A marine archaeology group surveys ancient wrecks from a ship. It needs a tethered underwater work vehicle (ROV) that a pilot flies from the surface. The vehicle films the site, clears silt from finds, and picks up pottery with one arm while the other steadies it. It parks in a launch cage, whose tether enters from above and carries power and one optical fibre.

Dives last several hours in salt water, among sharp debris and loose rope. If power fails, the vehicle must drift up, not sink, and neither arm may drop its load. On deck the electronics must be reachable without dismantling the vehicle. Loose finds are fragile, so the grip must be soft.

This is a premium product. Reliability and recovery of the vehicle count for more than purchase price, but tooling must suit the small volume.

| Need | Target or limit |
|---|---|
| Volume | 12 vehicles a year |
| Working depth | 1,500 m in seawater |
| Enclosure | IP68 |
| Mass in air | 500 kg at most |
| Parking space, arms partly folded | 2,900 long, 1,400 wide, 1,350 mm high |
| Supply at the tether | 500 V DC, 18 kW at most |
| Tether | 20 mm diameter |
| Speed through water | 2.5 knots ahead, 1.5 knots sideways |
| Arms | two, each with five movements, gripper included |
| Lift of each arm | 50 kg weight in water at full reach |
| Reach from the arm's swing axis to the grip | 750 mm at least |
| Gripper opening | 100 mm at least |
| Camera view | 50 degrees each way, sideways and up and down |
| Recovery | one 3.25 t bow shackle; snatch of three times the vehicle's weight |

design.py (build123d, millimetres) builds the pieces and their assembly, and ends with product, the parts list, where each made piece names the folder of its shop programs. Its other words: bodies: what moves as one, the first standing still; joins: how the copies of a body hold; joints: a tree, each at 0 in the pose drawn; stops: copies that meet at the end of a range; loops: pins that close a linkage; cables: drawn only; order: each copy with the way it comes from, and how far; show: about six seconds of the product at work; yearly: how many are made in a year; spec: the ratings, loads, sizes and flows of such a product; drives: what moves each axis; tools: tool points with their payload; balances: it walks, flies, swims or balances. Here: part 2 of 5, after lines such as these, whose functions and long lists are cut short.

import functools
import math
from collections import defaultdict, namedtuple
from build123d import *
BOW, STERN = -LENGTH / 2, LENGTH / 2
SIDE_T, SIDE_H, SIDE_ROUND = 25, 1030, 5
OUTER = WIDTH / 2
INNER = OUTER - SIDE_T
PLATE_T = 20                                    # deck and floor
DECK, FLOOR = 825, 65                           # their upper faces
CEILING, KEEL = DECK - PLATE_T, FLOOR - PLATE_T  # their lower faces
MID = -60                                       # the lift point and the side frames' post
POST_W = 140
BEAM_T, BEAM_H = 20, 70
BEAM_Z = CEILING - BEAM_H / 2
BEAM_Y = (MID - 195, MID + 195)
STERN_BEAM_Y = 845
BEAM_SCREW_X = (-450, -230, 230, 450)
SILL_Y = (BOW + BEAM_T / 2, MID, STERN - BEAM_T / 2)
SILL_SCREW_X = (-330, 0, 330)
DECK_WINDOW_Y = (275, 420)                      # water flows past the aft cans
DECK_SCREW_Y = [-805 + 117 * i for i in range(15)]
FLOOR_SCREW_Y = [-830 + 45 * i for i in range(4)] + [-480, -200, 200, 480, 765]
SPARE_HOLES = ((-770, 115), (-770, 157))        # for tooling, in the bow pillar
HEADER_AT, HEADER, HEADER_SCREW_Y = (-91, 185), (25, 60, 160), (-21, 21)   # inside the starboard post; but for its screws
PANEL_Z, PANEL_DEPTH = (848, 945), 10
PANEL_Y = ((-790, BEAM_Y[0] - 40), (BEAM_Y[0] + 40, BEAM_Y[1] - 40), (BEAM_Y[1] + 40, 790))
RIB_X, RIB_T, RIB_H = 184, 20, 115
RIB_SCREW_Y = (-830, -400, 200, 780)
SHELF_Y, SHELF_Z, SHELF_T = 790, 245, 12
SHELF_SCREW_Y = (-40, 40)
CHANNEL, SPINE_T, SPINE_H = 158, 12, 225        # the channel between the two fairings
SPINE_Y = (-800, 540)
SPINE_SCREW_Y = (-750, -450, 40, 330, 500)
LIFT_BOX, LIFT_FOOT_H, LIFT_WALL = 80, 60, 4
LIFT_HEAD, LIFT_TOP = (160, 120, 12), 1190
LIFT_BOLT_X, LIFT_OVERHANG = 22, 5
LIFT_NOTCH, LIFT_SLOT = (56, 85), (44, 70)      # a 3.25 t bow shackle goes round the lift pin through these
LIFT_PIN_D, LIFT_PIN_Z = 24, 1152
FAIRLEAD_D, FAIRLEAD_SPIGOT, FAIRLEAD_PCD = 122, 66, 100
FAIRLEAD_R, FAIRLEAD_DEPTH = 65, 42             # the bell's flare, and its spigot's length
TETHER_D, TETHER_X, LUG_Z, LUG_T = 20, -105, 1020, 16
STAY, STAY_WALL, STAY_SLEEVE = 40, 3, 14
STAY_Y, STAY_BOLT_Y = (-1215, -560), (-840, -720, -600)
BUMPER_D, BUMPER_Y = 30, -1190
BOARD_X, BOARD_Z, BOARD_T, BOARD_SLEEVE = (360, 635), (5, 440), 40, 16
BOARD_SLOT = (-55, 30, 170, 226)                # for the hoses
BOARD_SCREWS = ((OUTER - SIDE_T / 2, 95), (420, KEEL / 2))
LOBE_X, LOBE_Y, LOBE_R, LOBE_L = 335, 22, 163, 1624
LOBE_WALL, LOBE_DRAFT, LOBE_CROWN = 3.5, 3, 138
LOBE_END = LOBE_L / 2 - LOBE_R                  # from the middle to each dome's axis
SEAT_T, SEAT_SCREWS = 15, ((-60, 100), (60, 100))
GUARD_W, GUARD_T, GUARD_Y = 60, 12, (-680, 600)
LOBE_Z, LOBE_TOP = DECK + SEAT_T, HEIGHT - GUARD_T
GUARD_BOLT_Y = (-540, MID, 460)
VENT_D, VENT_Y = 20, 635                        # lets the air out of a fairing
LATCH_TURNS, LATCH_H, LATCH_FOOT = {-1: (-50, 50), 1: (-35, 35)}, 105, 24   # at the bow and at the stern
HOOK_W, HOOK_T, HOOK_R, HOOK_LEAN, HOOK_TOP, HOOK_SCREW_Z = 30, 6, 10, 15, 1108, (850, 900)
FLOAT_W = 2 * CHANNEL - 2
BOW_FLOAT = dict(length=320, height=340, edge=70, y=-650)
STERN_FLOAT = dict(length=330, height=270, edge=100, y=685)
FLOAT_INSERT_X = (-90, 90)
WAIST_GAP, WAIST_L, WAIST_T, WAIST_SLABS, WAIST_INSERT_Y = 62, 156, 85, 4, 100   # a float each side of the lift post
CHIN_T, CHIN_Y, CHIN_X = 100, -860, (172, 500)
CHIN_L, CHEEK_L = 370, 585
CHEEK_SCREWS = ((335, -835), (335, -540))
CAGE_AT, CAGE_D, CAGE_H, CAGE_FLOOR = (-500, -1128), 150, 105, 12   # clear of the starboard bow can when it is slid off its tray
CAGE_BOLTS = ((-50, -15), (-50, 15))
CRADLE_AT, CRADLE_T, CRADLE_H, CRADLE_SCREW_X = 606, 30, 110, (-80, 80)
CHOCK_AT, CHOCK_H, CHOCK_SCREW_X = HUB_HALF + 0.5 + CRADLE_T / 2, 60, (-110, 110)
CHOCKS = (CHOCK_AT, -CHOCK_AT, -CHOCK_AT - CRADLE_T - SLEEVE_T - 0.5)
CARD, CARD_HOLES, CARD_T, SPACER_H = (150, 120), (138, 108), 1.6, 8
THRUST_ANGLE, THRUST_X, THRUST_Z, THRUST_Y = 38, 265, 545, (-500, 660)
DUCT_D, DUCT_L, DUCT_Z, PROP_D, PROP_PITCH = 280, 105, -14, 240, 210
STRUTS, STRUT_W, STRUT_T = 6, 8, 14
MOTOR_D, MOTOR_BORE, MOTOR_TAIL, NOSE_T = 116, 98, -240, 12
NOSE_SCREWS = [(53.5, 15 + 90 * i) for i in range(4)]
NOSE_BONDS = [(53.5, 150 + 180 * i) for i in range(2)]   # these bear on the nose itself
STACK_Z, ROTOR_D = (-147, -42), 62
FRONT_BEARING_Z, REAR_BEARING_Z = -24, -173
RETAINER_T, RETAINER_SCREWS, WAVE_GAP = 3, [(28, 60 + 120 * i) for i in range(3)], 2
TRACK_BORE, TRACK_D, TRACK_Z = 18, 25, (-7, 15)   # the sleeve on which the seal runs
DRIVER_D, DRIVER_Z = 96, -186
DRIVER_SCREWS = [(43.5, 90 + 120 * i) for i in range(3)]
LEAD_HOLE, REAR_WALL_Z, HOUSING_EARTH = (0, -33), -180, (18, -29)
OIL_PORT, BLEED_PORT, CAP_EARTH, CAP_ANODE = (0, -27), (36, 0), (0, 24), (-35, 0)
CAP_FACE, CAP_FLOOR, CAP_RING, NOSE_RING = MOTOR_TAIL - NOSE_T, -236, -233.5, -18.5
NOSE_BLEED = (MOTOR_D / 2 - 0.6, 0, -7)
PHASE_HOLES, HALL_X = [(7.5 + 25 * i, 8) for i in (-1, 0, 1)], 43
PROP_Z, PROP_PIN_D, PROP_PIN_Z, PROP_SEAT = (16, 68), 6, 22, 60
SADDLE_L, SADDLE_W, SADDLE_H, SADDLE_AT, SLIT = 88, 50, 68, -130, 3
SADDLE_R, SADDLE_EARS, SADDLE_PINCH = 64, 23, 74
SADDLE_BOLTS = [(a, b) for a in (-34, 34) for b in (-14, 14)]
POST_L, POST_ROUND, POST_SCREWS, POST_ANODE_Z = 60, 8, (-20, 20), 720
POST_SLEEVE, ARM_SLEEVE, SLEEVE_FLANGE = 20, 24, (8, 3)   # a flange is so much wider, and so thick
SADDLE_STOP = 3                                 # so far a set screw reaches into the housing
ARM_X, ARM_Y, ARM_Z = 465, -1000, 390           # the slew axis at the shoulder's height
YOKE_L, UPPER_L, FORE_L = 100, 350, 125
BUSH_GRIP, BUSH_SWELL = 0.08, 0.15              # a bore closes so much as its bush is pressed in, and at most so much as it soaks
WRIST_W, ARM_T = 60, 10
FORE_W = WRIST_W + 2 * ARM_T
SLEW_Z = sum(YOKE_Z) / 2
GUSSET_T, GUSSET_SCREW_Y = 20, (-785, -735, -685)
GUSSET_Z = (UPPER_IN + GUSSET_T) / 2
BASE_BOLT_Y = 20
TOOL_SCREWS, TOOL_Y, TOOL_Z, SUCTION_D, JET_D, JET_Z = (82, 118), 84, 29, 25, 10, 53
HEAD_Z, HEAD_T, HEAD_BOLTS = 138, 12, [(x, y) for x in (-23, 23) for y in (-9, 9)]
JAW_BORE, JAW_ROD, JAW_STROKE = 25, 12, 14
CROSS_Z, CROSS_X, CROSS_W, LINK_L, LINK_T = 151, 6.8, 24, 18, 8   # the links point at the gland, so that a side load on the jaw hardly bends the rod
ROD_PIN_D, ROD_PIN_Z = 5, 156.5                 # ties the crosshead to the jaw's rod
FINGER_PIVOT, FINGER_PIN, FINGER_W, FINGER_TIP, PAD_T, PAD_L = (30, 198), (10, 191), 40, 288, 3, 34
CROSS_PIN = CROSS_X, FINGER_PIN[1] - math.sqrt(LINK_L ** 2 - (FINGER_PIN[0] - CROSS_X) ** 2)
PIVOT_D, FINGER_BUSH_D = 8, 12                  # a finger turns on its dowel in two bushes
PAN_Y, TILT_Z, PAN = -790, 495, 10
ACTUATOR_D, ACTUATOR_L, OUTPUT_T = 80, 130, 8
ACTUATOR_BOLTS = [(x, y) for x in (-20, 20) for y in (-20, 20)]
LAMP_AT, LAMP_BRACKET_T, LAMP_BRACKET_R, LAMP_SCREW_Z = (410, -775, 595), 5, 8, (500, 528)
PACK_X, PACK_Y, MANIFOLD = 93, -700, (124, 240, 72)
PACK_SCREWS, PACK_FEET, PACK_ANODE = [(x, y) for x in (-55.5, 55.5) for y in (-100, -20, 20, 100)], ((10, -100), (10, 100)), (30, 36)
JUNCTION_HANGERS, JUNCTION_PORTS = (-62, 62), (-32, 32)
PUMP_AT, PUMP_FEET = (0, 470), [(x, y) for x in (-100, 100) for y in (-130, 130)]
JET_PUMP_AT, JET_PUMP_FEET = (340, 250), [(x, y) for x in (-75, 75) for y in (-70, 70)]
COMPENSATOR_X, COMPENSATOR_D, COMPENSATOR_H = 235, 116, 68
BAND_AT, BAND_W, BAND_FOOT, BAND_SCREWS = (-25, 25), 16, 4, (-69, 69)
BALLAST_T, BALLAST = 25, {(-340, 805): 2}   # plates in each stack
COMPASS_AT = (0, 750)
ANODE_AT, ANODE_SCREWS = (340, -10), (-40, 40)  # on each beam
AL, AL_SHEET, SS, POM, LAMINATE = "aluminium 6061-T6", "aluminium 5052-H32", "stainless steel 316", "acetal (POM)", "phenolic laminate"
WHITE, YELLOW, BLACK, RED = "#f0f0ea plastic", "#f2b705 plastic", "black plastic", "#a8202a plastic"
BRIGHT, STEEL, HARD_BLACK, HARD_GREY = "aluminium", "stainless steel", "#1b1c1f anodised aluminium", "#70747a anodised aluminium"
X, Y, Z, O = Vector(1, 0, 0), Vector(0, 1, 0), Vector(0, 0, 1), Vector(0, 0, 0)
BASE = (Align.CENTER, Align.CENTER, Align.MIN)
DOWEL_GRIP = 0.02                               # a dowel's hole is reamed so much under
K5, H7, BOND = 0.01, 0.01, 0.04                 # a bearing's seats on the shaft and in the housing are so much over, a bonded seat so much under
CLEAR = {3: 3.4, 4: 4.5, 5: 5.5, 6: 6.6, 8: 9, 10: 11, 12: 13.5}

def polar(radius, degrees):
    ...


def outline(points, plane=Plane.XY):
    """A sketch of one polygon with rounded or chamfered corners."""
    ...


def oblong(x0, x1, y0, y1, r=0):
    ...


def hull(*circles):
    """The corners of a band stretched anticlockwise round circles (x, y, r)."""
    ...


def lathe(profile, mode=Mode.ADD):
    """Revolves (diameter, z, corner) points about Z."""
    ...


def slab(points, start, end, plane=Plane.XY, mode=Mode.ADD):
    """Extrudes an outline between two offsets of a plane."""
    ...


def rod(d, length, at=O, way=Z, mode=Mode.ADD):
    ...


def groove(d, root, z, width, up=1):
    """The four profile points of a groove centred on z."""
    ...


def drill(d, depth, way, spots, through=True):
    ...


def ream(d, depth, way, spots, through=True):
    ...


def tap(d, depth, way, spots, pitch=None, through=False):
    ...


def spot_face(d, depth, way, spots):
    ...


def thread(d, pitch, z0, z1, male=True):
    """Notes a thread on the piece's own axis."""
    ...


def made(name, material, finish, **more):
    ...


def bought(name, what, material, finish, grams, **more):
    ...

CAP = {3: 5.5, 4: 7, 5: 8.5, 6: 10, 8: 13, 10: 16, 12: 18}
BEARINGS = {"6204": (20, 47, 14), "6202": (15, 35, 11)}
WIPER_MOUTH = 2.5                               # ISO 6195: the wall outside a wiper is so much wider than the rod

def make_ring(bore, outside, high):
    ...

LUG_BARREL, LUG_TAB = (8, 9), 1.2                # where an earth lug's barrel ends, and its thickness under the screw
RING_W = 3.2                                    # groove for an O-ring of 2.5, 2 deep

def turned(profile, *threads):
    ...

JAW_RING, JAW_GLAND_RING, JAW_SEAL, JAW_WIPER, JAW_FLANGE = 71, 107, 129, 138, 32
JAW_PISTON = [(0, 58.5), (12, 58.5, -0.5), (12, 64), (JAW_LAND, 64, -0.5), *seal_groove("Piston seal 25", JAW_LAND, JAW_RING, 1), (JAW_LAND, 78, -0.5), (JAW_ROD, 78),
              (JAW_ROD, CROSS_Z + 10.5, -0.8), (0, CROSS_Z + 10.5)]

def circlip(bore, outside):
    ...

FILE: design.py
@made("Jaw piston", SS, STEEL)
def make_jaw_piston():
    with BuildPart() as part:
        lathe(JAW_PISTON)
        ream(ROD_PIN_D + 0.05, JAW_ROD, -Y, [(0, JAW_ROD / 2, ROD_PIN_Z)])
    return part.part


@made("Jaw head", AL, HARD_GREY)
def make_jaw_head():
    x, z = FINGER_PIVOT
    with BuildPart() as part:
        slab(hull((-28, HEAD_Z + 2, 2), (28, HEAD_Z + 2, 2), (x, z, 11), (-x, z, 11)), -WRIST_W / 2, WRIST_W / 2, Plane.XZ)
        slab(oblong(-50, 50, -FINGER_W / 2 - 0.2, FINGER_W / 2 + 0.2), HEAD_Z + HEAD_T, z + 20, mode=Mode.SUBTRACT)
        rod(JAW_FLANGE + 0.05, 4, (0, 0, HEAD_Z), mode=Mode.SUBTRACT)
        drill(JAW_ROD + WIPER_MOUTH + 0.5, HEAD_T, Z, [(0, 0, HEAD_Z)])
        drill(CLEAR[5], HEAD_T, Z, [(x, y, HEAD_Z) for x, y in HEAD_BOLTS])
        ream(PIVOT_D - DOWEL_GRIP, WRIST_W, -Y, [(side * x, WRIST_W / 2, z) for side in (-1, 1)])
        drill(ROD_PIN_D + 2, WRIST_W, -Y, [(0, WRIST_W / 2, ROD_PIN_Z)])   # the rod's pin is pressed in and out through the cheeks
    return part.part


@made("Crosshead", SS, STEEL)
def make_crosshead():
    x, z = CROSS_PIN
    with BuildPart() as part:
        slab(hull((-8, CROSS_Z + 2, 2), (8, CROSS_Z + 2, 2), (x, z, 6.5), (-x, z, 6.5)), -CROSS_W / 2, CROSS_W / 2, Plane.XZ)
        slab(oblong(-20, 20, -LINK_T / 2 - 0.2, LINK_T / 2 + 0.2), CROSS_Z + 11, z + 10, mode=Mode.SUBTRACT)
        ream(JAW_ROD + 0.05, 11, Z, [(0, 0, CROSS_Z)], through=False)
        ream(ROD_PIN_D - DOWEL_GRIP, CROSS_W, -Y, [(0, CROSS_W / 2, ROD_PIN_Z)])
        ream(6 - DOWEL_GRIP, CROSS_W, -Y, [(side * x, CROSS_W / 2, z) for side in (-1, 1)])
    return part.part


@made("Jaw link", "phosphor bronze", "bronze")
def make_jaw_link():
    with BuildPart() as part:
        slab(hull((0, 0, 6.5), (LINK_L, 0, 6.5)), 0, LINK_T)
        ream(6.05, LINK_T, -Z, [(0, 0, LINK_T), (LINK_L, 0, LINK_T)])
    return part.part


@made("Jaw finger", SS, STEEL)
def make_jaw_finger():
    x, z = FINGER_PIVOT
    with BuildPart() as part:
        slab([(PAD_T, z - 14, 7), (x + 11, z - 14, 12), (x + 9, z + 40, 40), (PAD_T + 7, FINGER_TIP, 3), (PAD_T, FINGER_TIP, 1), (PAD_T, FINGER_TIP - PAD_L - 2),
              (20, z + 30, 12), (20, z + 14, 9), (PAD_T, z, 4)], -FINGER_W / 2, FINGER_W / 2, Plane.XZ)
        slab(oblong(-5, 50, -LINK_T / 2 - 0.2, LINK_T / 2 + 0.2), z - 20, z + 2, mode=Mode.SUBTRACT)
        ream(FINGER_BUSH_D, FINGER_W, -Y, [(x, FINGER_W / 2, z)])
        ream(6 - DOWEL_GRIP, FINGER_W, -Y, [(FINGER_PIN[0], FINGER_W / 2, FINGER_PIN[1])])
    return part.part


FINGER_SEAT, FINGER_BORE = FINGER_BUSH_D + BUSH_GRIP, PIVOT_D + BUSH_GRIP + BUSH_SWELL
FINGER_BUSH = [(FINGER_BORE, 0, -0.4), (FINGER_SEAT, 0, -0.5), (FINGER_SEAT, FINGER_W / 2, -0.5), (FINGER_BORE, FINGER_W / 2, -0.4)]


@made("Finger bush", LAMINATE, BLACK)
def make_finger_bush():
    return turned(FINGER_BUSH)


@made("Finger pad", "rubber CR", "black rubber")
def make_finger_pad():
    with BuildPart() as part:
        slab(oblong(-PAD_L / 2, PAD_L / 2, -FINGER_W / 2, FINGER_W / 2, 3), 0, PAD_T)
    return part.part


CLAMP_SIDE = TOOL_Y + SUCTION_D / 2 + 12
SUCTION_TIP, SUCTION_KNEE, SUCTION_R, SUCTION_TAIL = FORE_L + FINGER_TIP - 15, 66, 60, 45   # with the fingertips on the bottom, the mouth is under a bore off it
LANCE_L = SUCTION_TIP - SUCTION_KNEE - 10


@made("Tool clamp", POM, BLACK)
def make_tool_clamp():
    """On a forearm's port plate: holds the suction tube and the jet, or the arm camera."""
    start, end, face = TOOL_SCREWS[0] - 10, TOOL_SCREWS[1] + 10, FORE_W / 2
    with BuildPart() as part:
        slab([(face, -12), (face + 12, -12), (face + 12, 11, 5.5), (CLAMP_SIDE, 11, 6), (CLAMP_SIDE, JET_Z + 12, 10), (face, JET_Z + 12, 6)], start, end, Plane.YZ)
        rod(SUCTION_D + 0.2, end - start, (start, TOOL_Y, TOOL_Z), X, Mode.SUBTRACT)
        drill(JET_D + 0.2, end - start, X, [(start, TOOL_Y, JET_Z)])
        drill(CLEAR[6], 12, -Y, [(s, face + 12, 0) for s in TOOL_SCREWS])
        for d, z in ((SUCTION_D, TOOL_Z), (JET_D, JET_Z)):
            tap(6, CLAMP_SIDE - TOOL_Y - d / 2 + 1.5, -Y, [(sum(TOOL_SCREWS) / 2, CLAMP_SIDE, z)], through=True)
    return part.part


@made("Suction tube", SS, "#2a2c30 paint")
def make_suction_tube():
    with BuildPart() as part:
        with BuildLine(Plane.XZ):
            FilletPolyline((SUCTION_TIP, 0), (SUCTION_KNEE - SUCTION_R, 0), (SUCTION_KNEE - SUCTION_R, -SUCTION_R - SUCTION_TAIL), radius=SUCTION_R)
        with BuildSketch(Plane.YZ.offset(SUCTION_TIP)):
            Circle(SUCTION_D / 2)
            Circle(SUCTION_D / 2 - 2, mode=Mode.SUBTRACT)
        sweep()
    return part.part


@made("Jet lance", SS, STEEL)
def make_jet_lance():
    return turned([(JET_D - 3, 0), (JET_D, 0), (JET_D, LANCE_L), (JET_D - 3, LANCE_L)])


@bought("Arm camera", "miniature subsea colour camera 24 V 2 W, 3000 m, with its moulded lead", "titanium grade 2", STEEL, 130)
def make_arm_camera():
    return turned([(0, 0), (10, 0), (16, 20), (SUCTION_D, 20, -2), (SUCTION_D, 110, -1), (18, 110), (18, 108), (0, 108)])


# ================================================================ thruster: z toward the propeller, from the nose's face
# The 6204 locates the shaft: a circlip keeps its inner ring, and a retainer clamps its outer ring in the nose. The 6202 floats on a wave spring.
# Only the inner rings are pressed on, so no press works through the balls.
FRONT_SEAT, REAR_SEAT, FRONT_BEARING_END = BEARINGS["6204"][1] + H7, BEARINGS["6202"][1] + H7, FRONT_BEARING_Z + BEARINGS["6204"][2]
MOTOR_HOUSING = [(MOTOR_BORE, -NOSE_T, -1), (MOTOR_D, -NOSE_T, -0.5), (MOTOR_D, MOTOR_TAIL, -0.5), (MOTOR_BORE, MOTOR_TAIL, -1),
                 (MOTOR_BORE, DRIVER_Z), (78, DRIVER_Z), (78, REAR_WALL_Z), (30, REAR_WALL_Z), (30, REAR_BEARING_Z - WAVE_GAP), (REAR_SEAT, REAR_BEARING_Z - WAVE_GAP), (REAR_SEAT, -162, -0.5),
                 (91, -162), (91, STACK_Z[0]), (MOTOR_BORE, STACK_Z[0])]
NOSE_BACK = FRONT_BEARING_Z + 0.1               # the ring stands proud of its seat, so the retainer bears on it
MOTOR_NOSE = [(FRONT_SEAT, NOSE_BACK, -0.5), (97.9, NOSE_BACK, -1), *groove(97.9, 94, NOSE_RING, RING_W), (97.9, -NOSE_T), (MOTOR_D, -NOSE_T), (MOTOR_D, 0, -0.5), (60, 0), (60, 14, -1),
              (40, 14), (40, 6), (40.6, 6), (40.6, 3), (35, 3, -0.5), (35, -4), (28, -4), (28, -7.5), (41, -7.5), (41, FRONT_BEARING_END), (FRONT_SEAT, FRONT_BEARING_END)]
MOTOR_CAP = [(16, CAP_FACE), (MOTOR_D, CAP_FACE, -0.5), (MOTOR_D, MOTOR_TAIL), (97.9, MOTOR_TAIL), *groove(97.9, 94, CAP_RING, RING_W), (97.9, -228, -1), (86, -228), (86, CAP_FLOOR), (16, CAP_FLOOR)]
SEAL_RING = [(TRACK_D + 2, 3), (34, 3), (34, 5), (40, 5, -1), (40, 14, -1), (TRACK_D + 2, 14)]
MOTOR_SHAFT = [(0, REAR_BEARING_Z), (15 + K5, REAR_BEARING_Z, -0.5), (15 + K5, -162), (20, -162), (20, STACK_Z[0] - 2), (25 - BOND, STACK_Z[0] - 2, -0.5), (25 - BOND, STACK_Z[1]),
               (29, STACK_Z[1]), (29, -34), (26, -34), (26, FRONT_BEARING_Z), (20 + K5, FRONT_BEARING_Z), *groove(20 + K5, 19, FRONT_BEARING_END + 0.65, 1.3), (20 + K5, TRACK_Z[0], -0.3),
               (TRACK_BORE - BOND, TRACK_Z[0]), (TRACK_BORE - BOND, TRACK_Z[1]), (17.8, TRACK_Z[1] + 0.5), (17.8, PROP_SEAT, -0.5),
               (9.6, PROP_SEAT), (9.6, PROP_SEAT + 3.5), (12, PROP_SEAT + 3.5), (12, 88, -1.2), (0, 88)]
BRUSHLESS = "frameless brushless motor 500 V 2.1 kW, 14 N m, 1400 rpm, with Hall sensors as its encoder"


@made("Thruster housing", AL, HARD_BLACK)
def make_thruster_housing():
    with BuildPart() as part:
        lathe(MOTOR_HOUSING)
        for way, z in ((-Z, -NOSE_T), (Z, MOTOR_TAIL)):
            tap(5, 13, way, [(*polar(*screw), z) for screw in NOSE_SCREWS])
        tap(5, 13, -Z, [(*polar(*screw), -NOSE_T) for screw in NOSE_BONDS])
        tap(3, 8, Z, [(*polar(*screw), DRIVER_Z) for screw in DRIVER_SCREWS])
        tap(4, 9, Z, [(*HOUSING_EARTH, REAR_WALL_Z)])
        drill(10, 18, Z, [(*LEAD_HOLE, REAR_WALL_Z)])
        drill(4, 18, Z, [(side * BLEED_PORT[0], 0, REAR_WALL_Z) for side in (-1, 1)])   # the upper one lets the air pass
        spot_face(10.2, SADDLE_STOP + 0.5, Y, [(0, -MOTOR_D / 2, SADDLE_AT)])
    return part.part


@made("Thruster nose", AL, HARD_BLACK)
def make_thruster_nose():
    """Its bleed screw vents the seal's room when the thruster stands, and the top of the motor's when it lies."""
    with BuildPart() as part:
        lathe(MOTOR_NOSE)
        thread(40, 1.5, 14, 6, male=False)
        drill(CLEAR[5], NOSE_T, -Z, [(*polar(*screw), 0) for screw in NOSE_SCREWS + NOSE_BONDS])
        tap(4, 9, Z, [(*polar(*screw), NOSE_BACK) for screw in RETAINER_SCREWS])
        spot_face(16, 0.6, -X, [Vector(NOSE_BLEED) + X * 0.6])
        tap(5, 8, -X, [NOSE_BLEED])
        drill(4, 46, -X, [NOSE_BLEED])
        drill(3, NOSE_BLEED[2] - NOSE_BACK - 0.5, Z, [(43, 0, NOSE_BACK)])
    return part.part


@made("Bearing retainer", SS, STEEL)
def make_bearing_retainer():
    with BuildPart() as part:
        lathe([(41, 0), (67, 0), (67, RETAINER_T), (41, RETAINER_T)])
        drill(CLEAR[4], RETAINER_T, Z, [(*polar(*screw), 0) for screw in RETAINER_SCREWS])
    return part.part


@bought("Shaft circlip", "circlip DIN 471 20x1.2", SS, STEEL, 1.3, flexible=True)
def make_shaft_circlip():
    return circlip(19, 23)


@bought("Wave spring", "bearing preload wave washer 34.5 x 28 x 0.4, three waves, free height 3.5, 100 N at 2", "spring steel", "blackened steel", 1, flexible=True)
def make_wave_spring():
    thick, rise = 0.4, WAVE_GAP - 0.2
    rims = [Edge.make_spline([Vector(*polar(d / 2, 15 * i), rise / 2 * (1 - math.cos(math.radians(45 * i)))) for i in range(24)], periodic=True) for d in (28, 34.5)]
    with BuildPart() as part:
        add(Solid.extrude(Face.make_surface_from_curves(*rims), Z * thick))
    return part.part


@bought("Seal sleeve", "zirconia shaft sleeve 18 x 25 x 22, plunge-ground to Ra 0.3", "ceramic", "white", 31)
def make_seal_sleeve():
    low, high = TRACK_Z
    return turned([(TRACK_BORE, low), (TRACK_D, low), (TRACK_D, high - 3), (TRACK_D - 2.2, high), (TRACK_BORE, high)])


@bought("Bleed screw", "bleed screw M5 with its bonded seal", SS, STEEL, 2)
def make_bleed_screw():
    return turned([(0, -6), (5, -6, -0.5), (5, 0), (9, 0), (9, 3, -0.5), (3, 3), (3, 1), (0, 1)], (5, 0.8, 0, -6))


@made("Thruster cap", AL, HARD_BLACK)
def make_thruster_cap():
    """Pushed straight in and screwed on like the nose, with its bleed plug uppermost."""
    with BuildPart() as part:
        lathe(MOTOR_CAP)
        thread(16, 1.5, CAP_FACE, CAP_FLOOR, male=False)
        drill(CLEAR[5], NOSE_T, Z, [(*polar(*screw), CAP_FACE) for screw in NOSE_SCREWS])
        tap(10, CAP_FLOOR - CAP_FACE, Z, at_z(CAP_FACE, (OIL_PORT, BLEED_PORT)), pitch=1, through=True)
        tap(8, 10, Z, [(*CAP_ANODE, CAP_FACE)])
        tap(4, 9, -Z, [(*CAP_EARTH, CAP_FLOOR)])
    return part.part


@made("Seal ring", POM, BLACK)
def make_seal_ring():
    with BuildPart() as part:
        lathe(SEAL_RING)
        thread(40, 1.5, 5, 14)
        drill(3, 4, -Z, [(x, 0, 14) for x in (-16.3, 16.3)], through=False)
    return part.part


@made("Thruster shaft", SS, STEEL)
def make_thruster_shaft():
    with BuildPart() as part:
        lathe(MOTOR_SHAFT)
        thread(12, 1.75, 88, PROP_SEAT + 3.5)
        ream(PROP_PIN_D - DOWEL_GRIP, 17.8, -X, [(8.9, 0, PROP_PIN_Z)])
    return part.part


@bought("Thruster stator", BRUSHLESS, "electrical steel M270-35A", "copper", 3500)
def make_thruster_stator():
    low, high = STACK_Z
    return turned([(66, low - 12, 4), (89, low - 12, 4), (89, low), (MOTOR_BORE - BOND, low), (MOTOR_BORE - BOND, high), (89, high), (89, high + 12, 4), (66, high + 12, 4), (66, high),
                   (ROTOR_D + 1.2, high), (ROTOR_D + 1.2, low), (66, low)])


@bought("Thruster rotor", BRUSHLESS, "mild steel S235", "blackened steel", 1900)
def make_thruster_rotor():
    return turned([(25, STACK_Z[0]), (ROTOR_D, STACK_Z[0]), (ROTOR_D, STACK_Z[1]), (25, STACK_Z[1])])


@bought("Shaft seal", "double-lip shaft seal cartridge 25x35x7, FKM", "rubber FKM", "black rubber", 8)
def make_shaft_seal():
    return turned([(TRACK_D, 0), (35, 0), (35, 7), (TRACK_D, 7)])


@made("Thruster drive board", "FR4", "green")
def make_thruster_drive_board():
    with BuildPart() as part:
        Cylinder(DRIVER_D / 2, CARD_T, align=BASE)
        drill(3.2, CARD_T, Z, [(*polar(*screw), 0) for screw in DRIVER_SCREWS])
        drill(3.2, CARD_T, Z, [(LUG_BARREL[0] - HOUSING_EARTH[0], HOUSING_EARTH[1], 0)])   # for the housing's earth wire
        drill(1.75, CARD_T, Z, at_z(0, PHASE_HOLES))
    return part.part


THROAT, EXIT = PROP_D + 4, DUCT_Z + DUCT_L
DUCT = [(60.3, 0), (THROAT, 0), (THROAT + 14, DUCT_Z, 5), (DUCT_D, DUCT_Z, 6), (DUCT_D, 30, 120), (THROAT + 14, EXIT, 2), (THROAT + 4, EXIT, 2), (THROAT, 65), (THROAT, STRUT_T), (60.3, STRUT_T)]


@made("Duct", POM, BLACK)
def make_duct():
    with BuildSketch() as windows:
        Circle(THROAT / 2 - 0.3)
        Circle(MOTOR_D / 2 + 4, mode=Mode.SUBTRACT)
        with PolarLocations(DUCT_D / 4, STRUTS):
            Rectangle(DUCT_D / 2, STRUT_W, mode=Mode.SUBTRACT)
        fillet(windows.vertices(), 7)
    with BuildPart() as part:
        lathe(DUCT)
        extrude(windows.sketch, STRUT_T, dir=Z, mode=Mode.SUBTRACT)
        drill(CLEAR[5], STRUT_T, Z, [(*polar(*screw), 0) for screw in NOSE_SCREWS])
        drill(11, STRUT_T, Z, [(*polar(*screw), 0) for screw in NOSE_BONDS])
    return part.part


def propeller(hand):
    low, high = PROP_Z
    with BuildPart() as blade:
        for radius, chord, thick in ((18, 44, 13), (45, 58, 10), (80, 92, 7), (PROP_D / 2 + 2, 134, 4)):
            with BuildSketch(Plane.YZ.offset(radius)):
                with Locations((0, (low + high) / 2 + 4)):
                    SlotOverall(chord, thick, rotation=hand * math.degrees(math.atan(PROP_PITCH / (2 * math.pi * max(radius, 32)))))
        loft()
        Cylinder(PROP_D / 2, 2 * DUCT_L, mode=Mode.INTERSECT)
    with BuildPart() as part:
        lathe([(0, low), (66, low, 2), (60, high, 8), (0, high)])
        with PolarLocations(0, 3):
            add(blade.part)
        rod(18, PROP_SEAT - low, (0, 0, low), mode=Mode.SUBTRACT)
        rod(13, high - low, (0, 0, low), mode=Mode.SUBTRACT)
        slab(oblong(-21, 21, -PROP_PIN_D / 2 - 0.15, PROP_PIN_D / 2 + 0.15), low, PROP_PIN_Z + PROP_PIN_D / 2 + 0.5, mode=Mode.SUBTRACT)
    return part.part


@made("Right propeller", "PA12", RED)
def make_right_propeller():
    return propeller(1)


@made("Left propeller", "PA12", RED)
def make_left_propeller():
    return propeller(-1)


@made("Saddle", AL, HARD_BLACK)
def make_saddle():
    """A thin slit collar about z, whose foot stands on a face at -y: little of it lies in the jet."""
    half, top = SADDLE_W / 2, SADDLE_PINCH + 7
    with BuildSketch() as face:
        Circle(SADDLE_R)
        add(outline(oblong(-SADDLE_L / 2, SADDLE_L / 2, -SADDLE_H, 0, 2)))
        add(outline(oblong(-SADDLE_EARS / 2, SADDLE_EARS / 2, 0, top, 2)))
        fillet([v for v in face.vertices() if abs(math.hypot(v.X, v.Y) - SADDLE_R) < 0.01 and abs(v.Y) > 1], 6.5)
        Circle(MOTOR_D / 2 + 0.05, mode=Mode.SUBTRACT)
    with BuildPart() as part:
        extrude(face.sketch, half, both=True)
        slab(oblong(-SLIT / 2, SLIT / 2, 0, top + 1), -half, half, mode=Mode.SUBTRACT)
        tap(8, 12, Y, [(x, -SADDLE_H, z) for x, z in SADDLE_BOLTS])
        tap(10, SADDLE_H - MOTOR_D / 2 + 1, Y, [(0, -SADDLE_H, 0)], through=True)
        drill(CLEAR[6], (SADDLE_EARS - SLIT) / 2, -X, PINCH_SCREWS)
        tap(6, (SADDLE_EARS - SLIT) / 2, X, [(-x, y, z) for x, y, z in PINCH_SCREWS], through=True)
    return part.part


PINCH_SCREWS = [(SADDLE_EARS / 2, SADDLE_PINCH, z) for _, z in SADDLE_BOLTS[:2]]


@made("Thruster post", AL, HARD_BLACK)
def make_thruster_post():
    """Edge on to the jet, with round edges."""
    with BuildPart() as part:
        slab(oblong(-POST_L / 2, POST_L / 2, -BEAM_T / 2, BEAM_T / 2, POST_ROUND), FLOOR, CEILING)
        drill(CLEAR[8], BEAM_T, Y, [(x, -BEAM_T / 2, THRUST_Z + z) for z, x in SADDLE_BOLTS])
        drill(CLEAR[10], BEAM_T, Y, [(0, -BEAM_T / 2, THRUST_Z)])
        tap(8, BEAM_T, Y, [(0, -BEAM_T / 2, POST_ANODE_Z)], through=True)
        for way, z in ((Z, FLOOR), (-Z, CEILING)):
            tap(8, 24, way, [(x, 0, z) for x in POST_SCREWS])
    return part.part


def sleeve_sink(screw):
    return screw + 0.5


def frame_sleeve(d, length, screw):
    """Pressed into polypropylene, flush at z = 0. Its screw clamps it on the metal behind, so the joint keeps its preload and the plastic bears on the whole sleeve."""
    (wider, flange), sink = SLEEVE_FLANGE, sleeve_sink(screw)
    return [(CLEAR[screw], -length), (d + 0.1, -length, -0.5), (d + 0.1, -flange), (d + wider, -flange), (d + wider, 0, -0.5), (CAP[screw] + 1, 0), (CAP[screw] + 1, -sink), (CLEAR[screw], -sink)]


def sleeve_seats(d, length, way, spots):
    spot_face(d + SLEEVE_FLANGE[0] + 0.5, SLEEVE_FLANGE[1], way, spots)
    drill(d, length, way, spots)


POST_SLEEVE_PROFILE, ARM_SLEEVE_PROFILE = frame_sleeve(POST_SLEEVE, PLATE_T, 8), frame_sleeve(ARM_SLEEVE, SIDE_T, 10)


@made("Post sleeve", AL, HARD_BLACK)
def make_post_sleeve():
    """At full thrust it carries 930 N: 2.3 MPa on the deck, and under half of what its screw holds by friction."""
    return turned(POST_SLEEVE_PROFILE)


@made("Arm sleeve", AL, HARD_GREY)
def make_arm_sleeve():
    """A corner one bears on the side frame with 3 MPa under the rated load, and with 6 when the shoulder stalls."""
    return turned(ARM_SLEEVE_PROFILE)


def level_thruster(side, y):
    """Where a horizontal thruster lies: its propeller faces inboard and toward the nearer end; its x is upright."""
    out = 1 if y > 0 else -1
    way = Vector(-side * math.sin(math.radians(THRUST_ANGLE)), out * math.cos(math.radians(THRUST_ANGLE)), 0)
    return Plane(Vector(side * THRUST_X, y, THRUST_Z) - way * DUCT_L / 2, x_dir=Z * side * out, z_dir=way).location


def thruster_post(side, y):
    """Its post stands on the thruster's -y side, toward the middle of the vehicle."""
    at = Plane(level_thruster(side, y) * Pos(0, -SADDLE_H - BEAM_T / 2, SADDLE_AT))
    return Plane((at.origin.X, at.origin.Y, 0), x_dir=at.z_dir, z_dir=Z).location


LEVEL_THRUSTERS = [(side, y) for y in THRUST_Y for side in (1, -1)]
POST_HOLES = [tuple((thruster_post(*which) * Pos(x, 0, 0)).position)[:2] for which in LEVEL_THRUSTERS for x in POST_SCREWS]
UPRIGHT_Y = (BEAM_Y[0] - BEAM_T / 2 - SADDLE_H, BEAM_Y[1] + BEAM_T / 2 + SADDLE_H)


# ================================================================ frame: y and z as in the vehicle
SINK_D, SINK = 18, 10                           # counterbores for M8 and its washer
SMALL_SINK_D, PAN_SINK, HOOK_SINK = 14, 8, 12.5   # and for M6
GUSSET_SCREWS = [(y, ARM_Z + SLEW_Z + z) for y in GUSSET_SCREW_Y for z in (-GUSSET_Z, GUSSET_Z)]
SUNK_SIDE_SCREWS = [(y, DECK - PLATE_T / 2) for y in DECK_SCREW_Y] + [(y, FLOOR - PLATE_T / 2) for y in FLOOR_SCREW_Y]
SILL_END_SCREWS = [(y, KEEL / 2) for y in SILL_Y] + [(STERN_BEAM_Y, BEAM_Z)]
HOOK_SCREWS = [(y, z) for y in BEAM_Y for z in HOOK_SCREW_Z]
HEADER_SCREWS = [(HEADER_AT[0] + y, HEADER_AT[1]) for y in HEADER_SCREW_Y]
BEAM_SCREWS = [(x, y) for y in (*BEAM_Y, STERN_BEAM_Y) for x in BEAM_SCREW_X]
CRADLE_SCREWS = [(side * LOBE_X + x, LOBE_Y + end * CRADLE_AT) for side in (-1, 1) for end in (-1, 1) for x in CRADLE_SCREW_X]
CHOCK_SCREWS = [(side * LOBE_X + x, LOBE_Y - z) for side in (-1, 1) for z in CHOCKS for x in CHOCK_SCREW_X]
WAIST_SCREWS = [(x, MID + end * WAIST_INSERT_Y) for end in (-1, 1) for x in FLOAT_INSERT_X]
SPINE_SCREWS = [(side * (CHANNEL + SPINE_T / 2), y) for side in (-1, 1) for y in SPINE_SCREW_Y]
RIB_SCREWS = [(side * RIB_X, y) for side in (-1, 1) for y in RIB_SCREW_Y]

SILL_SCREWS = [(x, y) for y in SILL_Y for x in SILL_SCREW_X]
PAN_SCREWS = [(x, PAN_Y + y) for x, y in ACTUATOR_BOLTS]
COMPASS_SCREWS = [(COMPASS_AT[0] + x, COMPASS_AT[1]) for x in (-45, 45)]
BALLAST_HOLES = (-60, 60)
BALLAST_SCREWS = [(x + dx, y) for x, y in BALLAST for dx in BALLAST_HOLES]
PUMP_SCREWS = [(x + dx, y + dy) for (x, y), feet in ((PUMP_AT, PUMP_FEET), (JET_PUMP_AT, JET_PUMP_FEET)) for dx, dy in feet]
PACK_FOOT_SCREWS = [(side * (PACK_X + x), PACK_Y + side * y) for side in (-1, 1) for x, y in PACK_FEET]
LEAN = math.tan(math.radians(LOBE_DRAFT))


def at_z(z, spots):
    return [(x, y, z) for x, y in spots]


def at_x(x, spots):
    return [(x, y, z) for y, z in spots]


def lobe_end(side, end):
    """On the deck under a dome's axis, +y toward the fairing's end."""
    return Pos(side * LOBE_X, LOBE_Y + end * LOBE_END, DECK) * Rot(0, 0, 90 - 90 * end)


def latch_place(end, turn):
    """From lobe_end: the bow latches stand on the seat, the stern ones on the deck."""
    low = SEAT_T if end < 0 else 0
    return Rot(0, 0, 90 + turn) * Pos(LOBE_R + (SEAT_T - low) * LEAN, 0, low)


def side_frame(side):
    aft, fore = MID + POST_W / 2, MID - POST_W / 2
    face, inward = side * SIDE_T, -side * X
    with BuildPart() as part:
        slab([(BOW, 0, 6), (STERN, 0, 6), (STERN, SIDE_H, 60), (BOW, SIDE_H, 10), (BOW, 790, 200), (-812, 620, 200), (-812, 380, 200), (BOW, 140, 100)], 0, face, Plane.YZ)
        slab([(aft, 130, 40), (740, 130, 80), (740, 775, 50), (250, 775, 100), (170, 730, 100), (aft, 730, 40)], 0, face, Plane.YZ, Mode.SUBTRACT)
        slab([(fore, 130, 40), (fore, 720, 40), (-280, 720, 60), (-350, 785, 60), (-785, 785, 30), (-722, 520, 100), (-645, 450, 60), (-635, 245, 60), (-495, 190, 50), (-470, 130, 30)],
             0, face, Plane.YZ, Mode.SUBTRACT)
        fillet(part.faces().sort_by(Axis(O, inward))[0].edges(), SIDE_ROUND)
        for y0, y1 in PANEL_Y:
            slab(oblong(y0, y1, *PANEL_Z, 20), face - side * PANEL_DEPTH, face, Plane.YZ, Mode.SUBTRACT)
        sleeve_seats(ARM_SLEEVE, SIDE_T, inward, at_x(face, GUSSET_SCREWS))
        spot_face(SINK_D, SINK, inward, at_x(face, SUNK_SIDE_SCREWS))
        spot_face(SMALL_SINK_D, HOOK_SINK, inward, at_x(face, HOOK_SCREWS + HEADER_SCREWS * (side < 0)))
        drill(CLEAR[8], SIDE_T, inward, at_x(face, SUNK_SIDE_SCREWS + SILL_END_SCREWS))
        drill(CLEAR[6], SIDE_T, inward, at_x(face, [*HOOK_SCREWS, *HEADER_SCREWS, *SPARE_HOLES]))
        drill(CLEAR[12], SIDE_T, inward, at_x(face, [(y, BEAM_Z) for y in BEAM_Y]))
        tap(8, SIDE_T, inward, at_x(face, [(y, SIDE_H - STAY / 2) for y in STAY_BOLT_Y] + [(LAMP_AT[1], z) for z in LAMP_SCREW_Z]), through=True)
        tap(8, 28, Y, [(face / 2, BOW, BOARD_SCREWS[0][1])])
    return part.part


@made("Port side frame", "PP", WHITE)
def make_port_side_frame():
    return side_frame(1)


@made("Starboard side frame", "PP", WHITE)
def make_starboard_side_frame():
    return side_frame(-1)


def xy(place):
    return tuple(place.position)[:2]


@made("Deck", "PP", WHITE)
def make_deck():
    ends = [(side, end) for side in (-1, 1) for end in (-1, 1)]
    seats = [xy(lobe_end(*which) * Pos(screw)) for which in ends for screw in SEAT_SCREWS]
    latches = [xy(lobe_end(side, 1) * latch_place(1, turn) * Pos(LATCH_FOOT, 0)) for side in (-1, 1) for turn in LATCH_TURNS[1]]
    floats = [(x, block["y"]) for block in (BOW_FLOAT, STERN_FLOAT) for x in FLOAT_INSERT_X]
    with BuildPart() as part:
        slab(oblong(-INNER, INNER, BOW, STERN), -PLATE_T, 0)
        for y in UPRIGHT_Y:
            rod(DUCT_D + 10, PLATE_T, (0, y, 0), -Z, Mode.SUBTRACT)
        slab(oblong(TETHER_X - FAIRLEAD_D / 2 - 2, 90, MID - 70, MID + 70, 15), -PLATE_T, 0, mode=Mode.SUBTRACT)
        for side in (-1, 1):
            slab(oblong(side * LOBE_X - 70, side * LOBE_X + 70, LOBE_Y - 90, LOBE_Y + 90, 20), -PLATE_T, 0, mode=Mode.SUBTRACT)
            slab(oblong(side * LOBE_X - 100, side * LOBE_X + 100, *DECK_WINDOW_Y, 30), -PLATE_T, 0, mode=Mode.SUBTRACT)
        sleeve_seats(POST_SLEEVE, PLATE_T, -Z, at_z(0, POST_HOLES))
        spot_face(SINK_D, SINK, -Z, at_z(0, BEAM_SCREWS))
        spot_face(SMALL_SINK_D, PAN_SINK, -Z, at_z(0, PAN_SCREWS))
        drill(CLEAR[8], PLATE_T, -Z, at_z(0, BEAM_SCREWS + CRADLE_SCREWS + WAIST_SCREWS + floats))
        drill(CLEAR[6], PLATE_T, -Z, at_z(0, PAN_SCREWS + SPINE_SCREWS))
        tap(6, PLATE_T, -Z, at_z(0, seats + latches + COMPASS_SCREWS + CHOCK_SCREWS), through=True)
        tap(8, PLATE_T, -Z, [(side * x, y, 0) for side in (-1, 1) for x, y in CHEEK_SCREWS], through=True)
        for side in (-1, 1):
            tap(8, 32, -side * X, [(side * INNER, y, -PLATE_T / 2) for y in DECK_SCREW_Y])
    return part.part


@made("Floor", "PP", WHITE)
def make_floor():
    with BuildPart() as part:
        slab(oblong(-INNER, INNER, BOW, STERN), -PLATE_T, 0)
        for y0, y1 in ((PACK_Y + MANIFOLD[1] / 2 + 20, MID - 40), (MID + 40, 280), (660, 820)):
            slab(oblong(-145, 145, y0, y1, 30), -PLATE_T, 0, mode=Mode.SUBTRACT)
        for x0, x1 in ((-455, -225), (225, 455)):
            for y0, y1 in ((-810, -370), (-250, MID - 40), (MID + 40, 130), (530, 710)):
                slab(oblong(x0, x1, y0, y1, 30), -PLATE_T, 0, mode=Mode.SUBTRACT)
        sleeve_seats(POST_SLEEVE, PLATE_T, Z, at_z(-PLATE_T, POST_HOLES))
        drill(CLEAR[8], PLATE_T, -Z, at_z(0, SILL_SCREWS + RIB_SCREWS + PACK_FOOT_SCREWS))
        tap(8, PLATE_T, -Z, at_z(0, PUMP_SCREWS + BALLAST_SCREWS), through=True)
        for side in (-1, 1):
            tap(8, 32, -side * X, [(side * INNER, y, -PLATE_T / 2) for y in FLOOR_SCREW_Y])
    return part.part


@made("Floor rib", "PP", WHITE)
def make_floor_rib():
    front, rear, top = BOW + 20, STERN - 25, SHELF_Z - FLOOR
    with BuildPart() as part:
        slab([(front, 0), (rear, 0), (rear, top, 5), (SHELF_Y - 85, top, 20), (SHELF_Y - 150, RIB_H, 40), (front, RIB_H, 15)], -RIB_T / 2, RIB_T / 2, Plane.YZ)
        slab(oblong(PACK_Y - 100, PACK_Y + 100, -30, 80, 15), -RIB_T / 2, RIB_T / 2, Plane.YZ, Mode.SUBTRACT)   # an arch for the arm's hoses
        for y0, y1 in ((-540, -440), (-350, MID - 20), (MID + 20, 150), (250, 560)):
            slab(oblong(y0, y1, 18, 92, 20), -RIB_T / 2, RIB_T / 2, Plane.YZ, Mode.SUBTRACT)
        tap(8, 28, Z, [(0, y, 0) for y in RIB_SCREW_Y])
        tap(8, 28, -Z, [(0, SHELF_Y + y, top) for y in SHELF_SCREW_Y])
    return part.part


@made("Spine", "PP", WHITE)
def make_spine():
    front, rear = SPINE_Y
    with BuildPart() as part:
        slab([(front, 0), (rear, 0), (rear, SPINE_H, 40), (front, SPINE_H, 15)], -SPINE_T / 2, SPINE_T / 2, Plane.YZ)
        for y in (UPRIGHT_Y[0], MID, UPRIGHT_Y[1]):
            slab(oblong(y - 100, y + 100, 55, SPINE_H - 45, 30), -SPINE_T / 2, SPINE_T / 2, Plane.YZ, Mode.SUBTRACT)
        tap(6, 24, Z, [(0, y, 0) for y in SPINE_SCREW_Y])
    return part.part


def cross_bar(high, top_screws, end_screw):
    """Flat bar on edge between the side frames, tapped in its top and its ends."""
    slab(oblong(-INNER, INNER, -BEAM_T / 2, BEAM_T / 2), -high / 2, high / 2)
    tap(8, 22, -Z, [(x, 0, high / 2) for x in top_screws])
    for side in (-1, 1):
        tap(end_screw, 25, -side * X, [(side * INNER, 0, 0)])


@made("Lift beam", AL, HARD_BLACK)
def make_lift_beam():
    with BuildPart() as part:
        cross_bar(BEAM_H, BEAM_SCREW_X, 12)
        drill(CLEAR[8], BEAM_T, Y, [(x, -BEAM_T / 2, z) for x, z in SADDLE_BOLTS])
        drill(CLEAR[10], BEAM_T, Y, [(0, -BEAM_T / 2, 0)])
        tap(10, 24, Z, [(x, 0, -BEAM_H / 2) for x in (-LIFT_BOLT_X, LIFT_BOLT_X)])
        tap(8, 14, -Y, [(ANODE_AT[0] + dx, BEAM_T / 2, ANODE_AT[1]) for dx in ANODE_SCREWS])
    return part.part


@made("Stern beam", AL, HARD_BLACK)
def make_stern_beam():
    with BuildPart() as part:
        cross_bar(BEAM_H, BEAM_SCREW_X, 8)
        tap(8, 12, Y, [(ANODE_AT[0], -BEAM_T / 2, ANODE_AT[1])])
    return part.part


@made("Sill", AL, BRIGHT)
def make_sill():
    with BuildPart() as part:
        cross_bar(KEEL, SILL_SCREW_X, 8)
        tap(8, BEAM_T, Y, [(side * BOARD_SCREWS[1][0], -BEAM_T / 2, 0) for side in (-1, 1)], through=True)
    return part.part


@made("Compensator shelf", AL, HARD_BLACK)
def make_compensator_shelf():
    with BuildPart() as part:
        slab(oblong(-COMPENSATOR_X - 40, COMPENSATOR_X + 40, -85, 85, 10), 0, SHELF_T)
        slab(oblong(-150, 150, -50, 50, 20), 0, SHELF_T, mode=Mode.SUBTRACT)
        drill(CLEAR[8], SHELF_T, Z, [(side * RIB_X, y, 0) for side in (-1, 1) for y in SHELF_SCREW_Y])
        tap(6, SHELF_T, Z, [(side * COMPENSATOR_X + x, y, 0) for side in (-1, 1) for x in BAND_AT for y in BAND_SCREWS], through=True)
    return part.part


def box_tube(wide, high, wall, start, end, plane=Plane.XY):
    slab(oblong(-wide / 2, wide / 2, -high / 2, high / 2, 1.5 * wall), start, end, plane)
    slab(oblong(wall - wide / 2, wide / 2 - wall, wall - high / 2, high / 2 - wall, 0.5 * wall), start, end, plane, Mode.SUBTRACT)


LIFT_FOOT_L = BEAM_Y[1] - BEAM_Y[0] + BEAM_T + 2 * LIFT_OVERHANG   # it ends 5 short of each vertical thruster
LIFT_FOOT_TOP = CEILING - BEAM_H
LIFT_POST_L = LIFT_TOP - LIFT_HEAD[2] - LIFT_FOOT_TOP
LIFT_BOLTS = [(x, y - MID) for x in (-LIFT_BOLT_X, LIFT_BOLT_X) for y in BEAM_Y]


@made("Lift foot", SS, STEEL)
def make_lift_foot():
    with BuildPart() as part:
        box_tube(LIFT_BOX, LIFT_FOOT_H, LIFT_WALL, -LIFT_FOOT_L / 2, LIFT_FOOT_L / 2, Plane.XZ)
        for d, way, spots in ((10, Z, LIFT_BOLTS), (8, -Z, [(0, y) for y in JUNCTION_HANGERS])):   # each head passes the other wall
            drill(CLEAR[d], LIFT_WALL, -way, at_z(way.Z * LIFT_FOOT_H / 2, spots))
            drill(CAP[d] + 2, LIFT_WALL, way, at_z(-way.Z * LIFT_FOOT_H / 2, spots))
        drill(12, LIFT_WALL, -Z, [(0, 0, LIFT_FOOT_H / 2)])   # drains the post
    return part.part


@made("Lift post", SS, STEEL)
def make_lift_post():
    """Its top is forked for the lift pin."""
    wide, deep = LIFT_NOTCH
    with BuildPart() as part:
        box_tube(LIFT_BOX, LIFT_FOOT_H, LIFT_WALL, 0, LIFT_POST_L)
        slab(oblong(-wide / 2, wide / 2, LIFT_POST_L - deep, LIFT_POST_L + 20, 12), -LIFT_FOOT_H / 2, LIFT_FOOT_H / 2, Plane.XZ, Mode.SUBTRACT)
        for side in (-1, 1):
            drill(LIFT_PIN_D + 0.25, LIFT_WALL, -side * X, [(side * LIFT_BOX / 2, 0, LIFT_PIN_Z - LIFT_FOOT_TOP)])
    return part.part


@made("Lift pin", SS, STEEL)
def make_lift_pin():
    """Welded into both prongs of the post, it bears 125 MPa when the vehicle is snatched at 3 g."""
    half = LIFT_BOX / 2 + 5
    return turned([(0, -half), (LIFT_PIN_D, -half), (LIFT_PIN_D, half), (0, half)])


FAIRLEAD_SCREWS = [polar(FAIRLEAD_PCD / 2, 120 * i) for i in range(3)]
FAIRLEAD = [(TETHER_D + 6, -FAIRLEAD_DEPTH, -2), (FAIRLEAD_SPIGOT, -FAIRLEAD_DEPTH, -1), (FAIRLEAD_SPIGOT, 0), (FAIRLEAD_D, 0), (FAIRLEAD_D, 25, 3), (TETHER_D + 6, 8, FAIRLEAD_R)]


@made("Lift head", SS, STEEL)
def make_lift_head():
    """Ties the prongs together, and carries the fairlead."""
    (wide, long, thick), (slot_w, slot_l) = LIFT_HEAD, LIFT_SLOT
    x, y = wide / 2 - 15, long / 2 - 15
    with BuildPart() as part:
        slab(hull((x, -y, 15), (x, y, 15), (TETHER_X, 0, long / 2)), 0, thick)
        slab(oblong(-slot_w / 2, slot_w / 2, -slot_l / 2, slot_l / 2, 10), 0, thick, mode=Mode.SUBTRACT)
        rod(FAIRLEAD_SPIGOT + 0.5, thick, (TETHER_X, 0, 0), mode=Mode.SUBTRACT)
        drill(CLEAR[5], thick, Z, [(TETHER_X + x, y, 0) for x, y in FAIRLEAD_SCREWS])
    return part.part


@made("Fairlead", POM, BLACK)
def make_fairlead():
    """A bell mouth: whichever way the tether leads, it meets no edge."""
    with BuildPart() as part:
        lathe(FAIRLEAD)
        tap(5, 15, Z, at_z(0, FAIRLEAD_SCREWS))
    return part.part


@made("Tether lug", SS, STEEL)
def make_tether_lug():
    """A collar round the post, with a nose for the tether's grip."""
    near, far, half = -LIFT_BOX / 2 - TETHER_X, LIFT_BOX / 2 - TETHER_X, LIFT_FOOT_H / 2
    with BuildPart() as part:
        slab(hull((0, 0, 28), (near, -half, 15), (far, -half, 15), (far, half, 15), (near, half, 15)), 0, LUG_T)
        slab(oblong(near - 0.1, far + 0.1, -half - 0.1, half + 0.1, 1.5 * LIFT_WALL), 0, LUG_T, mode=Mode.SUBTRACT)
        tap(25, LUG_T, -Z, [(0, 0, LUG_T)], pitch=1.5, through=True)
    return part.part


@bought("Tether grip", "aramid tether grip M25x1.5 with polyurethane bend limiter, 30 kN to break, 6 kN working", "TPU", "#d8d8d0 plastic", 450)
def make_tether_grip():
    return turned([(20.4, -LUG_T), (25, -LUG_T, -1), (25, 0), (42, 0), (42, 40), (25, 120), (20.4, 120)], (25, 1.5, 0, -LUG_T))


@made("Bumper stay", AL, BRIGHT)
def make_bumper_stay():
    with BuildPart() as part:
        box_tube(STAY, STAY, STAY_WALL, -STAY_Y[0], -STAY_Y[1], Plane.XZ)
        drill(BUMPER_D + 0.2, STAY, X, [(-STAY / 2, BUMPER_Y, 0)])
        drill(STAY_SLEEVE + 0.25, STAY, X, [(-STAY / 2, y, 0) for y in STAY_BOLT_Y])
        for d, way in ((CLEAR[6], -Z), (18, Z)):   # the nuts go in from below
            drill(d, STAY_WALL, way, [(0, CAGE_AT[1] + y, -way.Z * STAY / 2) for _, y in CAGE_BOLTS])
    return part.part


@made("Stay sleeve", AL, BRIGHT)
def make_stay_sleeve():
    """Keeps a bolt from crushing the stay."""
    return make_ring(CLEAR[8], STAY_SLEEVE, STAY)


@made("Bumper", AL, BRIGHT)
def make_bumper():
    return turned([(BUMPER_D - 6, -OUTER - STAY), (BUMPER_D, -OUTER - STAY), (BUMPER_D, OUTER + STAY), (BUMPER_D - 6, OUTER + STAY)])


@made("Arm board", "HDPE", BLACK)
def make_arm_board():
    """x from the slew axis, outboard; turned over for the other side."""
    z = ARM_Z + SLEW_Z
    with BuildPart() as part:
        slab(oblong(BOARD_X[0] - ARM_X, BOARD_X[1] - ARM_X, *BOARD_Z, 10), -BOARD_T / 2, BOARD_T / 2, Plane.XZ)
        slab(oblong(-90, 8, z - 30, z + 30, 12), -BOARD_T / 2, BOARD_T / 2, Plane.XZ, Mode.SUBTRACT)   # for the slew cylinder
        slab(oblong(*BOARD_SLOT, 20), -BOARD_T / 2, BOARD_T / 2, Plane.XZ, Mode.SUBTRACT)
        drill(BOARD_SLEEVE + 0.25, BOARD_T, Y, [(x, -BOARD_T / 2, z + dz) for x in (-BASE_BOLT_Y, BASE_BOLT_Y) for dz in (-GUSSET_Z, GUSSET_Z)])
        drill(CLEAR[8], BOARD_T, Y, [(x - ARM_X, -BOARD_T / 2, z) for x, z in BOARD_SCREWS])
    return part.part


@made("Board sleeve", SS, STEEL)
def make_board_sleeve():
    """Carries an arm bolt's preload through the polyethylene."""
    return make_ring(CLEAR[10], BOARD_SLEEVE, BOARD_T)


# ================================================================ fairings, top guard, floats
KEEPER_Z, RIM_PLAY = LATCH_H - 12, 0.1


def fairing_body(inset=0, below=0):
    """Two domes and the straight between them, drawn in by inset."""
    high, foot = LOBE_TOP - LOBE_Z - inset, LOBE_R - inset / math.cos(math.radians(LOBE_DRAFT))
    half = [(foot + below * LEAN, -below), (foot - high * LEAN, high, LOBE_CROWN - inset)]
    with BuildPart() as body:
        slab(half + [(-x, *rest) for x, *rest in half[::-1]], -LOBE_END, LOBE_END, Plane.XZ)
        for end in (-1, 1):
            face = outline([(0, -below), *[(end * x, *rest) for x, *rest in half], (0, high)], Plane.XZ.offset(-end * LOBE_END))
            revolve(face, Axis((0, end * LOBE_END, 0), Z), 180)
    return body.part


def keeper(end, turn):
    """On the fairing's skin where a latch's keeper is screwed on, z outward."""
    place = Pos(0, end * LOBE_END, -SEAT_T) * Rot(0, 0, 90 - 90 * end) * latch_place(end, turn)
    return place * Rot(0, -LOBE_DRAFT, 0) * Pos(0, 0, KEEPER_Z) * Rot(0, 90, 0)


@made("Fairing", "ASA", YELLOW)
def make_fairing():
    skin, room = fairing_body(0, -RIM_PLAY), fairing_body(LOBE_WALL, 1)
    with BuildPart() as part:
        add(skin)
        add(room, mode=Mode.SUBTRACT)
        drill(CLEAR[6], LOBE_WALL, -Z, [(0, y - LOBE_Y, LOBE_TOP - LOBE_Z) for y in GUARD_BOLT_Y])
        drill(VENT_D, LOBE_WALL, -Z, [(0, VENT_Y - LOBE_Y, LOBE_TOP - LOBE_Z)])
        for end in (-1, 1):
            for turn in LATCH_TURNS[end]:
                at = Plane(keeper(end, turn))
                drill(CLEAR[5], LOBE_WALL + 1, -at.z_dir, [at.origin])
    return part.part


@made("Bow seat", "HDPE", "#ffd21e plastic")
def make_bow_seat():
    latches = [xy(latch_place(-1, turn) * Pos(LATCH_FOOT, 0)) for turn in LATCH_TURNS[-1]]
    with BuildPart() as part:
        slab(oblong(-LOBE_R, LOBE_R, 0, LOBE_R + 15, 30), 0, SEAT_T)
        drill(CLEAR[6], SEAT_T, Z, at_z(0, SEAT_SCREWS))
        tap(6, SEAT_T, Z, at_z(0, latches), through=True)
    return part.part


@made("Stern seat", "HDPE", "#b4b6b8 plastic")
def make_stern_seat():
    with BuildPart() as part:
        slab([(-LOBE_R, -20, 10), (LOBE_R, -20, 10), (LOBE_R, LOBE_R, LOBE_R), (-LOBE_R, LOBE_R, LOBE_R)], 0, SEAT_T)
        drill(CLEAR[6], SEAT_T, Z, at_z(0, SEAT_SCREWS))
    return part.part


@bought("Fairing latch", "over-centre latch with keeper, 316, shut", SS, STEEL, 110)
def make_fairing_latch():
    lean = Plane(Rot(0, -LOBE_DRAFT, 0) * Plane.XZ.location)
    with BuildPart() as part:
        slab([(0, 1), (13, 1), (13, 20), (17, 30, 4), (17, 56, 4), (8, 62), (8, 72), (12, 76, 2), (12, 82, 2), (3, 84), (3, LATCH_H), (0, LATCH_H)], -10, 10, lean)
        slab(oblong(0, LATCH_FOOT + 8, -10, 10, 3), 0, 4)
        slab(oblong(9, 20, 34, 50), -5, 5, lean, Mode.SUBTRACT)
        drill(CLEAR[6], 4, Z, [(LATCH_FOOT, 0, 0)])
        drill(CLEAR[5], 3, lean.x_dir, [lean.from_local_coords((0, KEEPER_Z))])
    return part.part


def strip(path, thick, radius):
    """The edge of a bent strip: path is its inner face, which turns left at each corner."""
    points = [Vector(p) for p in path]
    outs = [(b - a).normalized().cross(Z) for a, b in zip(points, points[1:])]
    mitres = [outs[0], *[(a + b) / (1 + a.dot(b)) for a, b in zip(outs, outs[1:])], outs[-1]]
    bent = [0, *[1] * (len(path) - 2), 0]
    inner = [(p.X, p.Y, radius * k) for p, k in zip(points, bent)]
    return inner + [(*tuple(p + m * thick)[:2], (radius + thick) * k) for p, m, k in zip(points, mitres, bent)][::-1]


def hook_path():
    """Up the side frame, then in along the tangent to the fairing's shoulder."""
    crown_x = LOBE_X + LOBE_R - (LOBE_TOP - LOBE_Z) * LEAN - LOBE_CROWN * math.tan(math.radians(45 - LOBE_DRAFT / 2)) - INNER
    touch = Vector(crown_x, LOBE_TOP - LOBE_CROWN) + Vector(polar(LOBE_CROWN, HOOK_LEAN))
    slope = math.tan(math.radians(HOOK_LEAN))
    return [(-HOOK_T, DECK + 5), (-HOOK_T, touch.Y - (-HOOK_T - touch.X) / slope), (touch.X - (HOOK_TOP - touch.Y) * slope, HOOK_TOP)]


@made("Fairing hook", AL_SHEET, HARD_BLACK)
def make_fairing_hook():
    with BuildPart() as part:
        slab(strip(hook_path(), HOOK_T, HOOK_R), -HOOK_W / 2, HOOK_W / 2, Plane.XZ)
        tap(6, HOOK_T, -X, [(0, 0, z) for z in HOOK_SCREW_Z], through=True)
    return part.part


@made("Hook bar", AL_SHEET, HARD_BLACK)
def make_hook_bar():
    """Welded between a side's two hooks."""
    with BuildPart() as part:
        Box(BEAM_Y[1] - BEAM_Y[0] - HOOK_W, HOOK_W, HOOK_T, align=BASE)
    return part.part


@made("Guard rail", AL, "#e4e6e8 anodised aluminium")
def make_guard_rail():
    with BuildPart() as part:
        slab(oblong(-GUARD_W / 2, GUARD_W / 2, *GUARD_Y), 0, GUARD_T)
        drill(CLEAR[6], GUARD_T, Z, [(0, y, 0) for y in GUARD_BOLT_Y])
    return part.part


@made("Guard bar", AL, "#e4e6e8 anodised aluminium")
def make_guard_bar():
    with BuildPart() as part:
        Box(2 * LOBE_X - GUARD_W, GUARD_W, GUARD_T, align=BASE)
    return part.part


def top_float(length, height, edge, y):
    """Rounded toward +y."""
    with BuildPart() as part:
        slab([(-length / 2, 0), (length / 2, 0), (length / 2, height, edge), (-length / 2, height)], -FLOAT_W / 2, FLOAT_W / 2, Plane.YZ)
        drill(20, 42, Z, [(x, 0, 0) for x in FLOAT_INSERT_X], through=False)
    return part.part


@made("Bow float", "foam", "#f2b705 paint")
def make_bow_float():
    return top_float(**BOW_FLOAT)


@made("Stern float", "foam", "#f7bd12 paint")
def make_stern_float():
    return top_float(**STERN_FLOAT)


@made("Chin float", "foam", "#f2b705 paint")
def make_chin_float():
    with BuildPart() as part:
        slab(oblong(-FLOAT_W / 2, FLOAT_W / 2, CHIN_Y, CHIN_Y + CHIN_L, 12), -CHIN_T / 2, CHIN_T / 2)
        rod(ACTUATOR_D + 16, CHIN_T, (0, PAN_Y, -CHIN_T / 2), mode=Mode.SUBTRACT)
        drill(10, CHIN_T, -Z, [(x, BOW_FLOAT["y"], CHIN_T / 2) for x in FLOAT_INSERT_X])
    return part.part


@made("Cheek float", "foam", "#f2b705 paint")
def make_cheek_float():
    """x as on the port side; turned over for the other."""
    (x0, x1), rear, (post, _) = CHIN_X, CHIN_Y + CHEEK_L, xy(thruster_post(1, THRUST_Y[0]))
    with BuildPart() as part:
        slab([(x0, CHIN_Y, 12), (x1, CHIN_Y, 25), (x1, rear, 12), (post + 40, rear, 12), (post + 40, rear - 75, 25), (post - 40, rear - 75, 25), (post - 40, rear, 12), (x0, rear, 12)],
             -CHIN_T / 2, CHIN_T / 2)
        drill(10, CHIN_T, -Z, at_z(CHIN_T / 2, CHEEK_SCREWS))
        drill(18, CHIN_T, -Z, [(LOBE_X + x, LOBE_Y - CRADLE_AT, CHIN_T / 2) for x in CRADLE_SCREW_X])
    return part.part
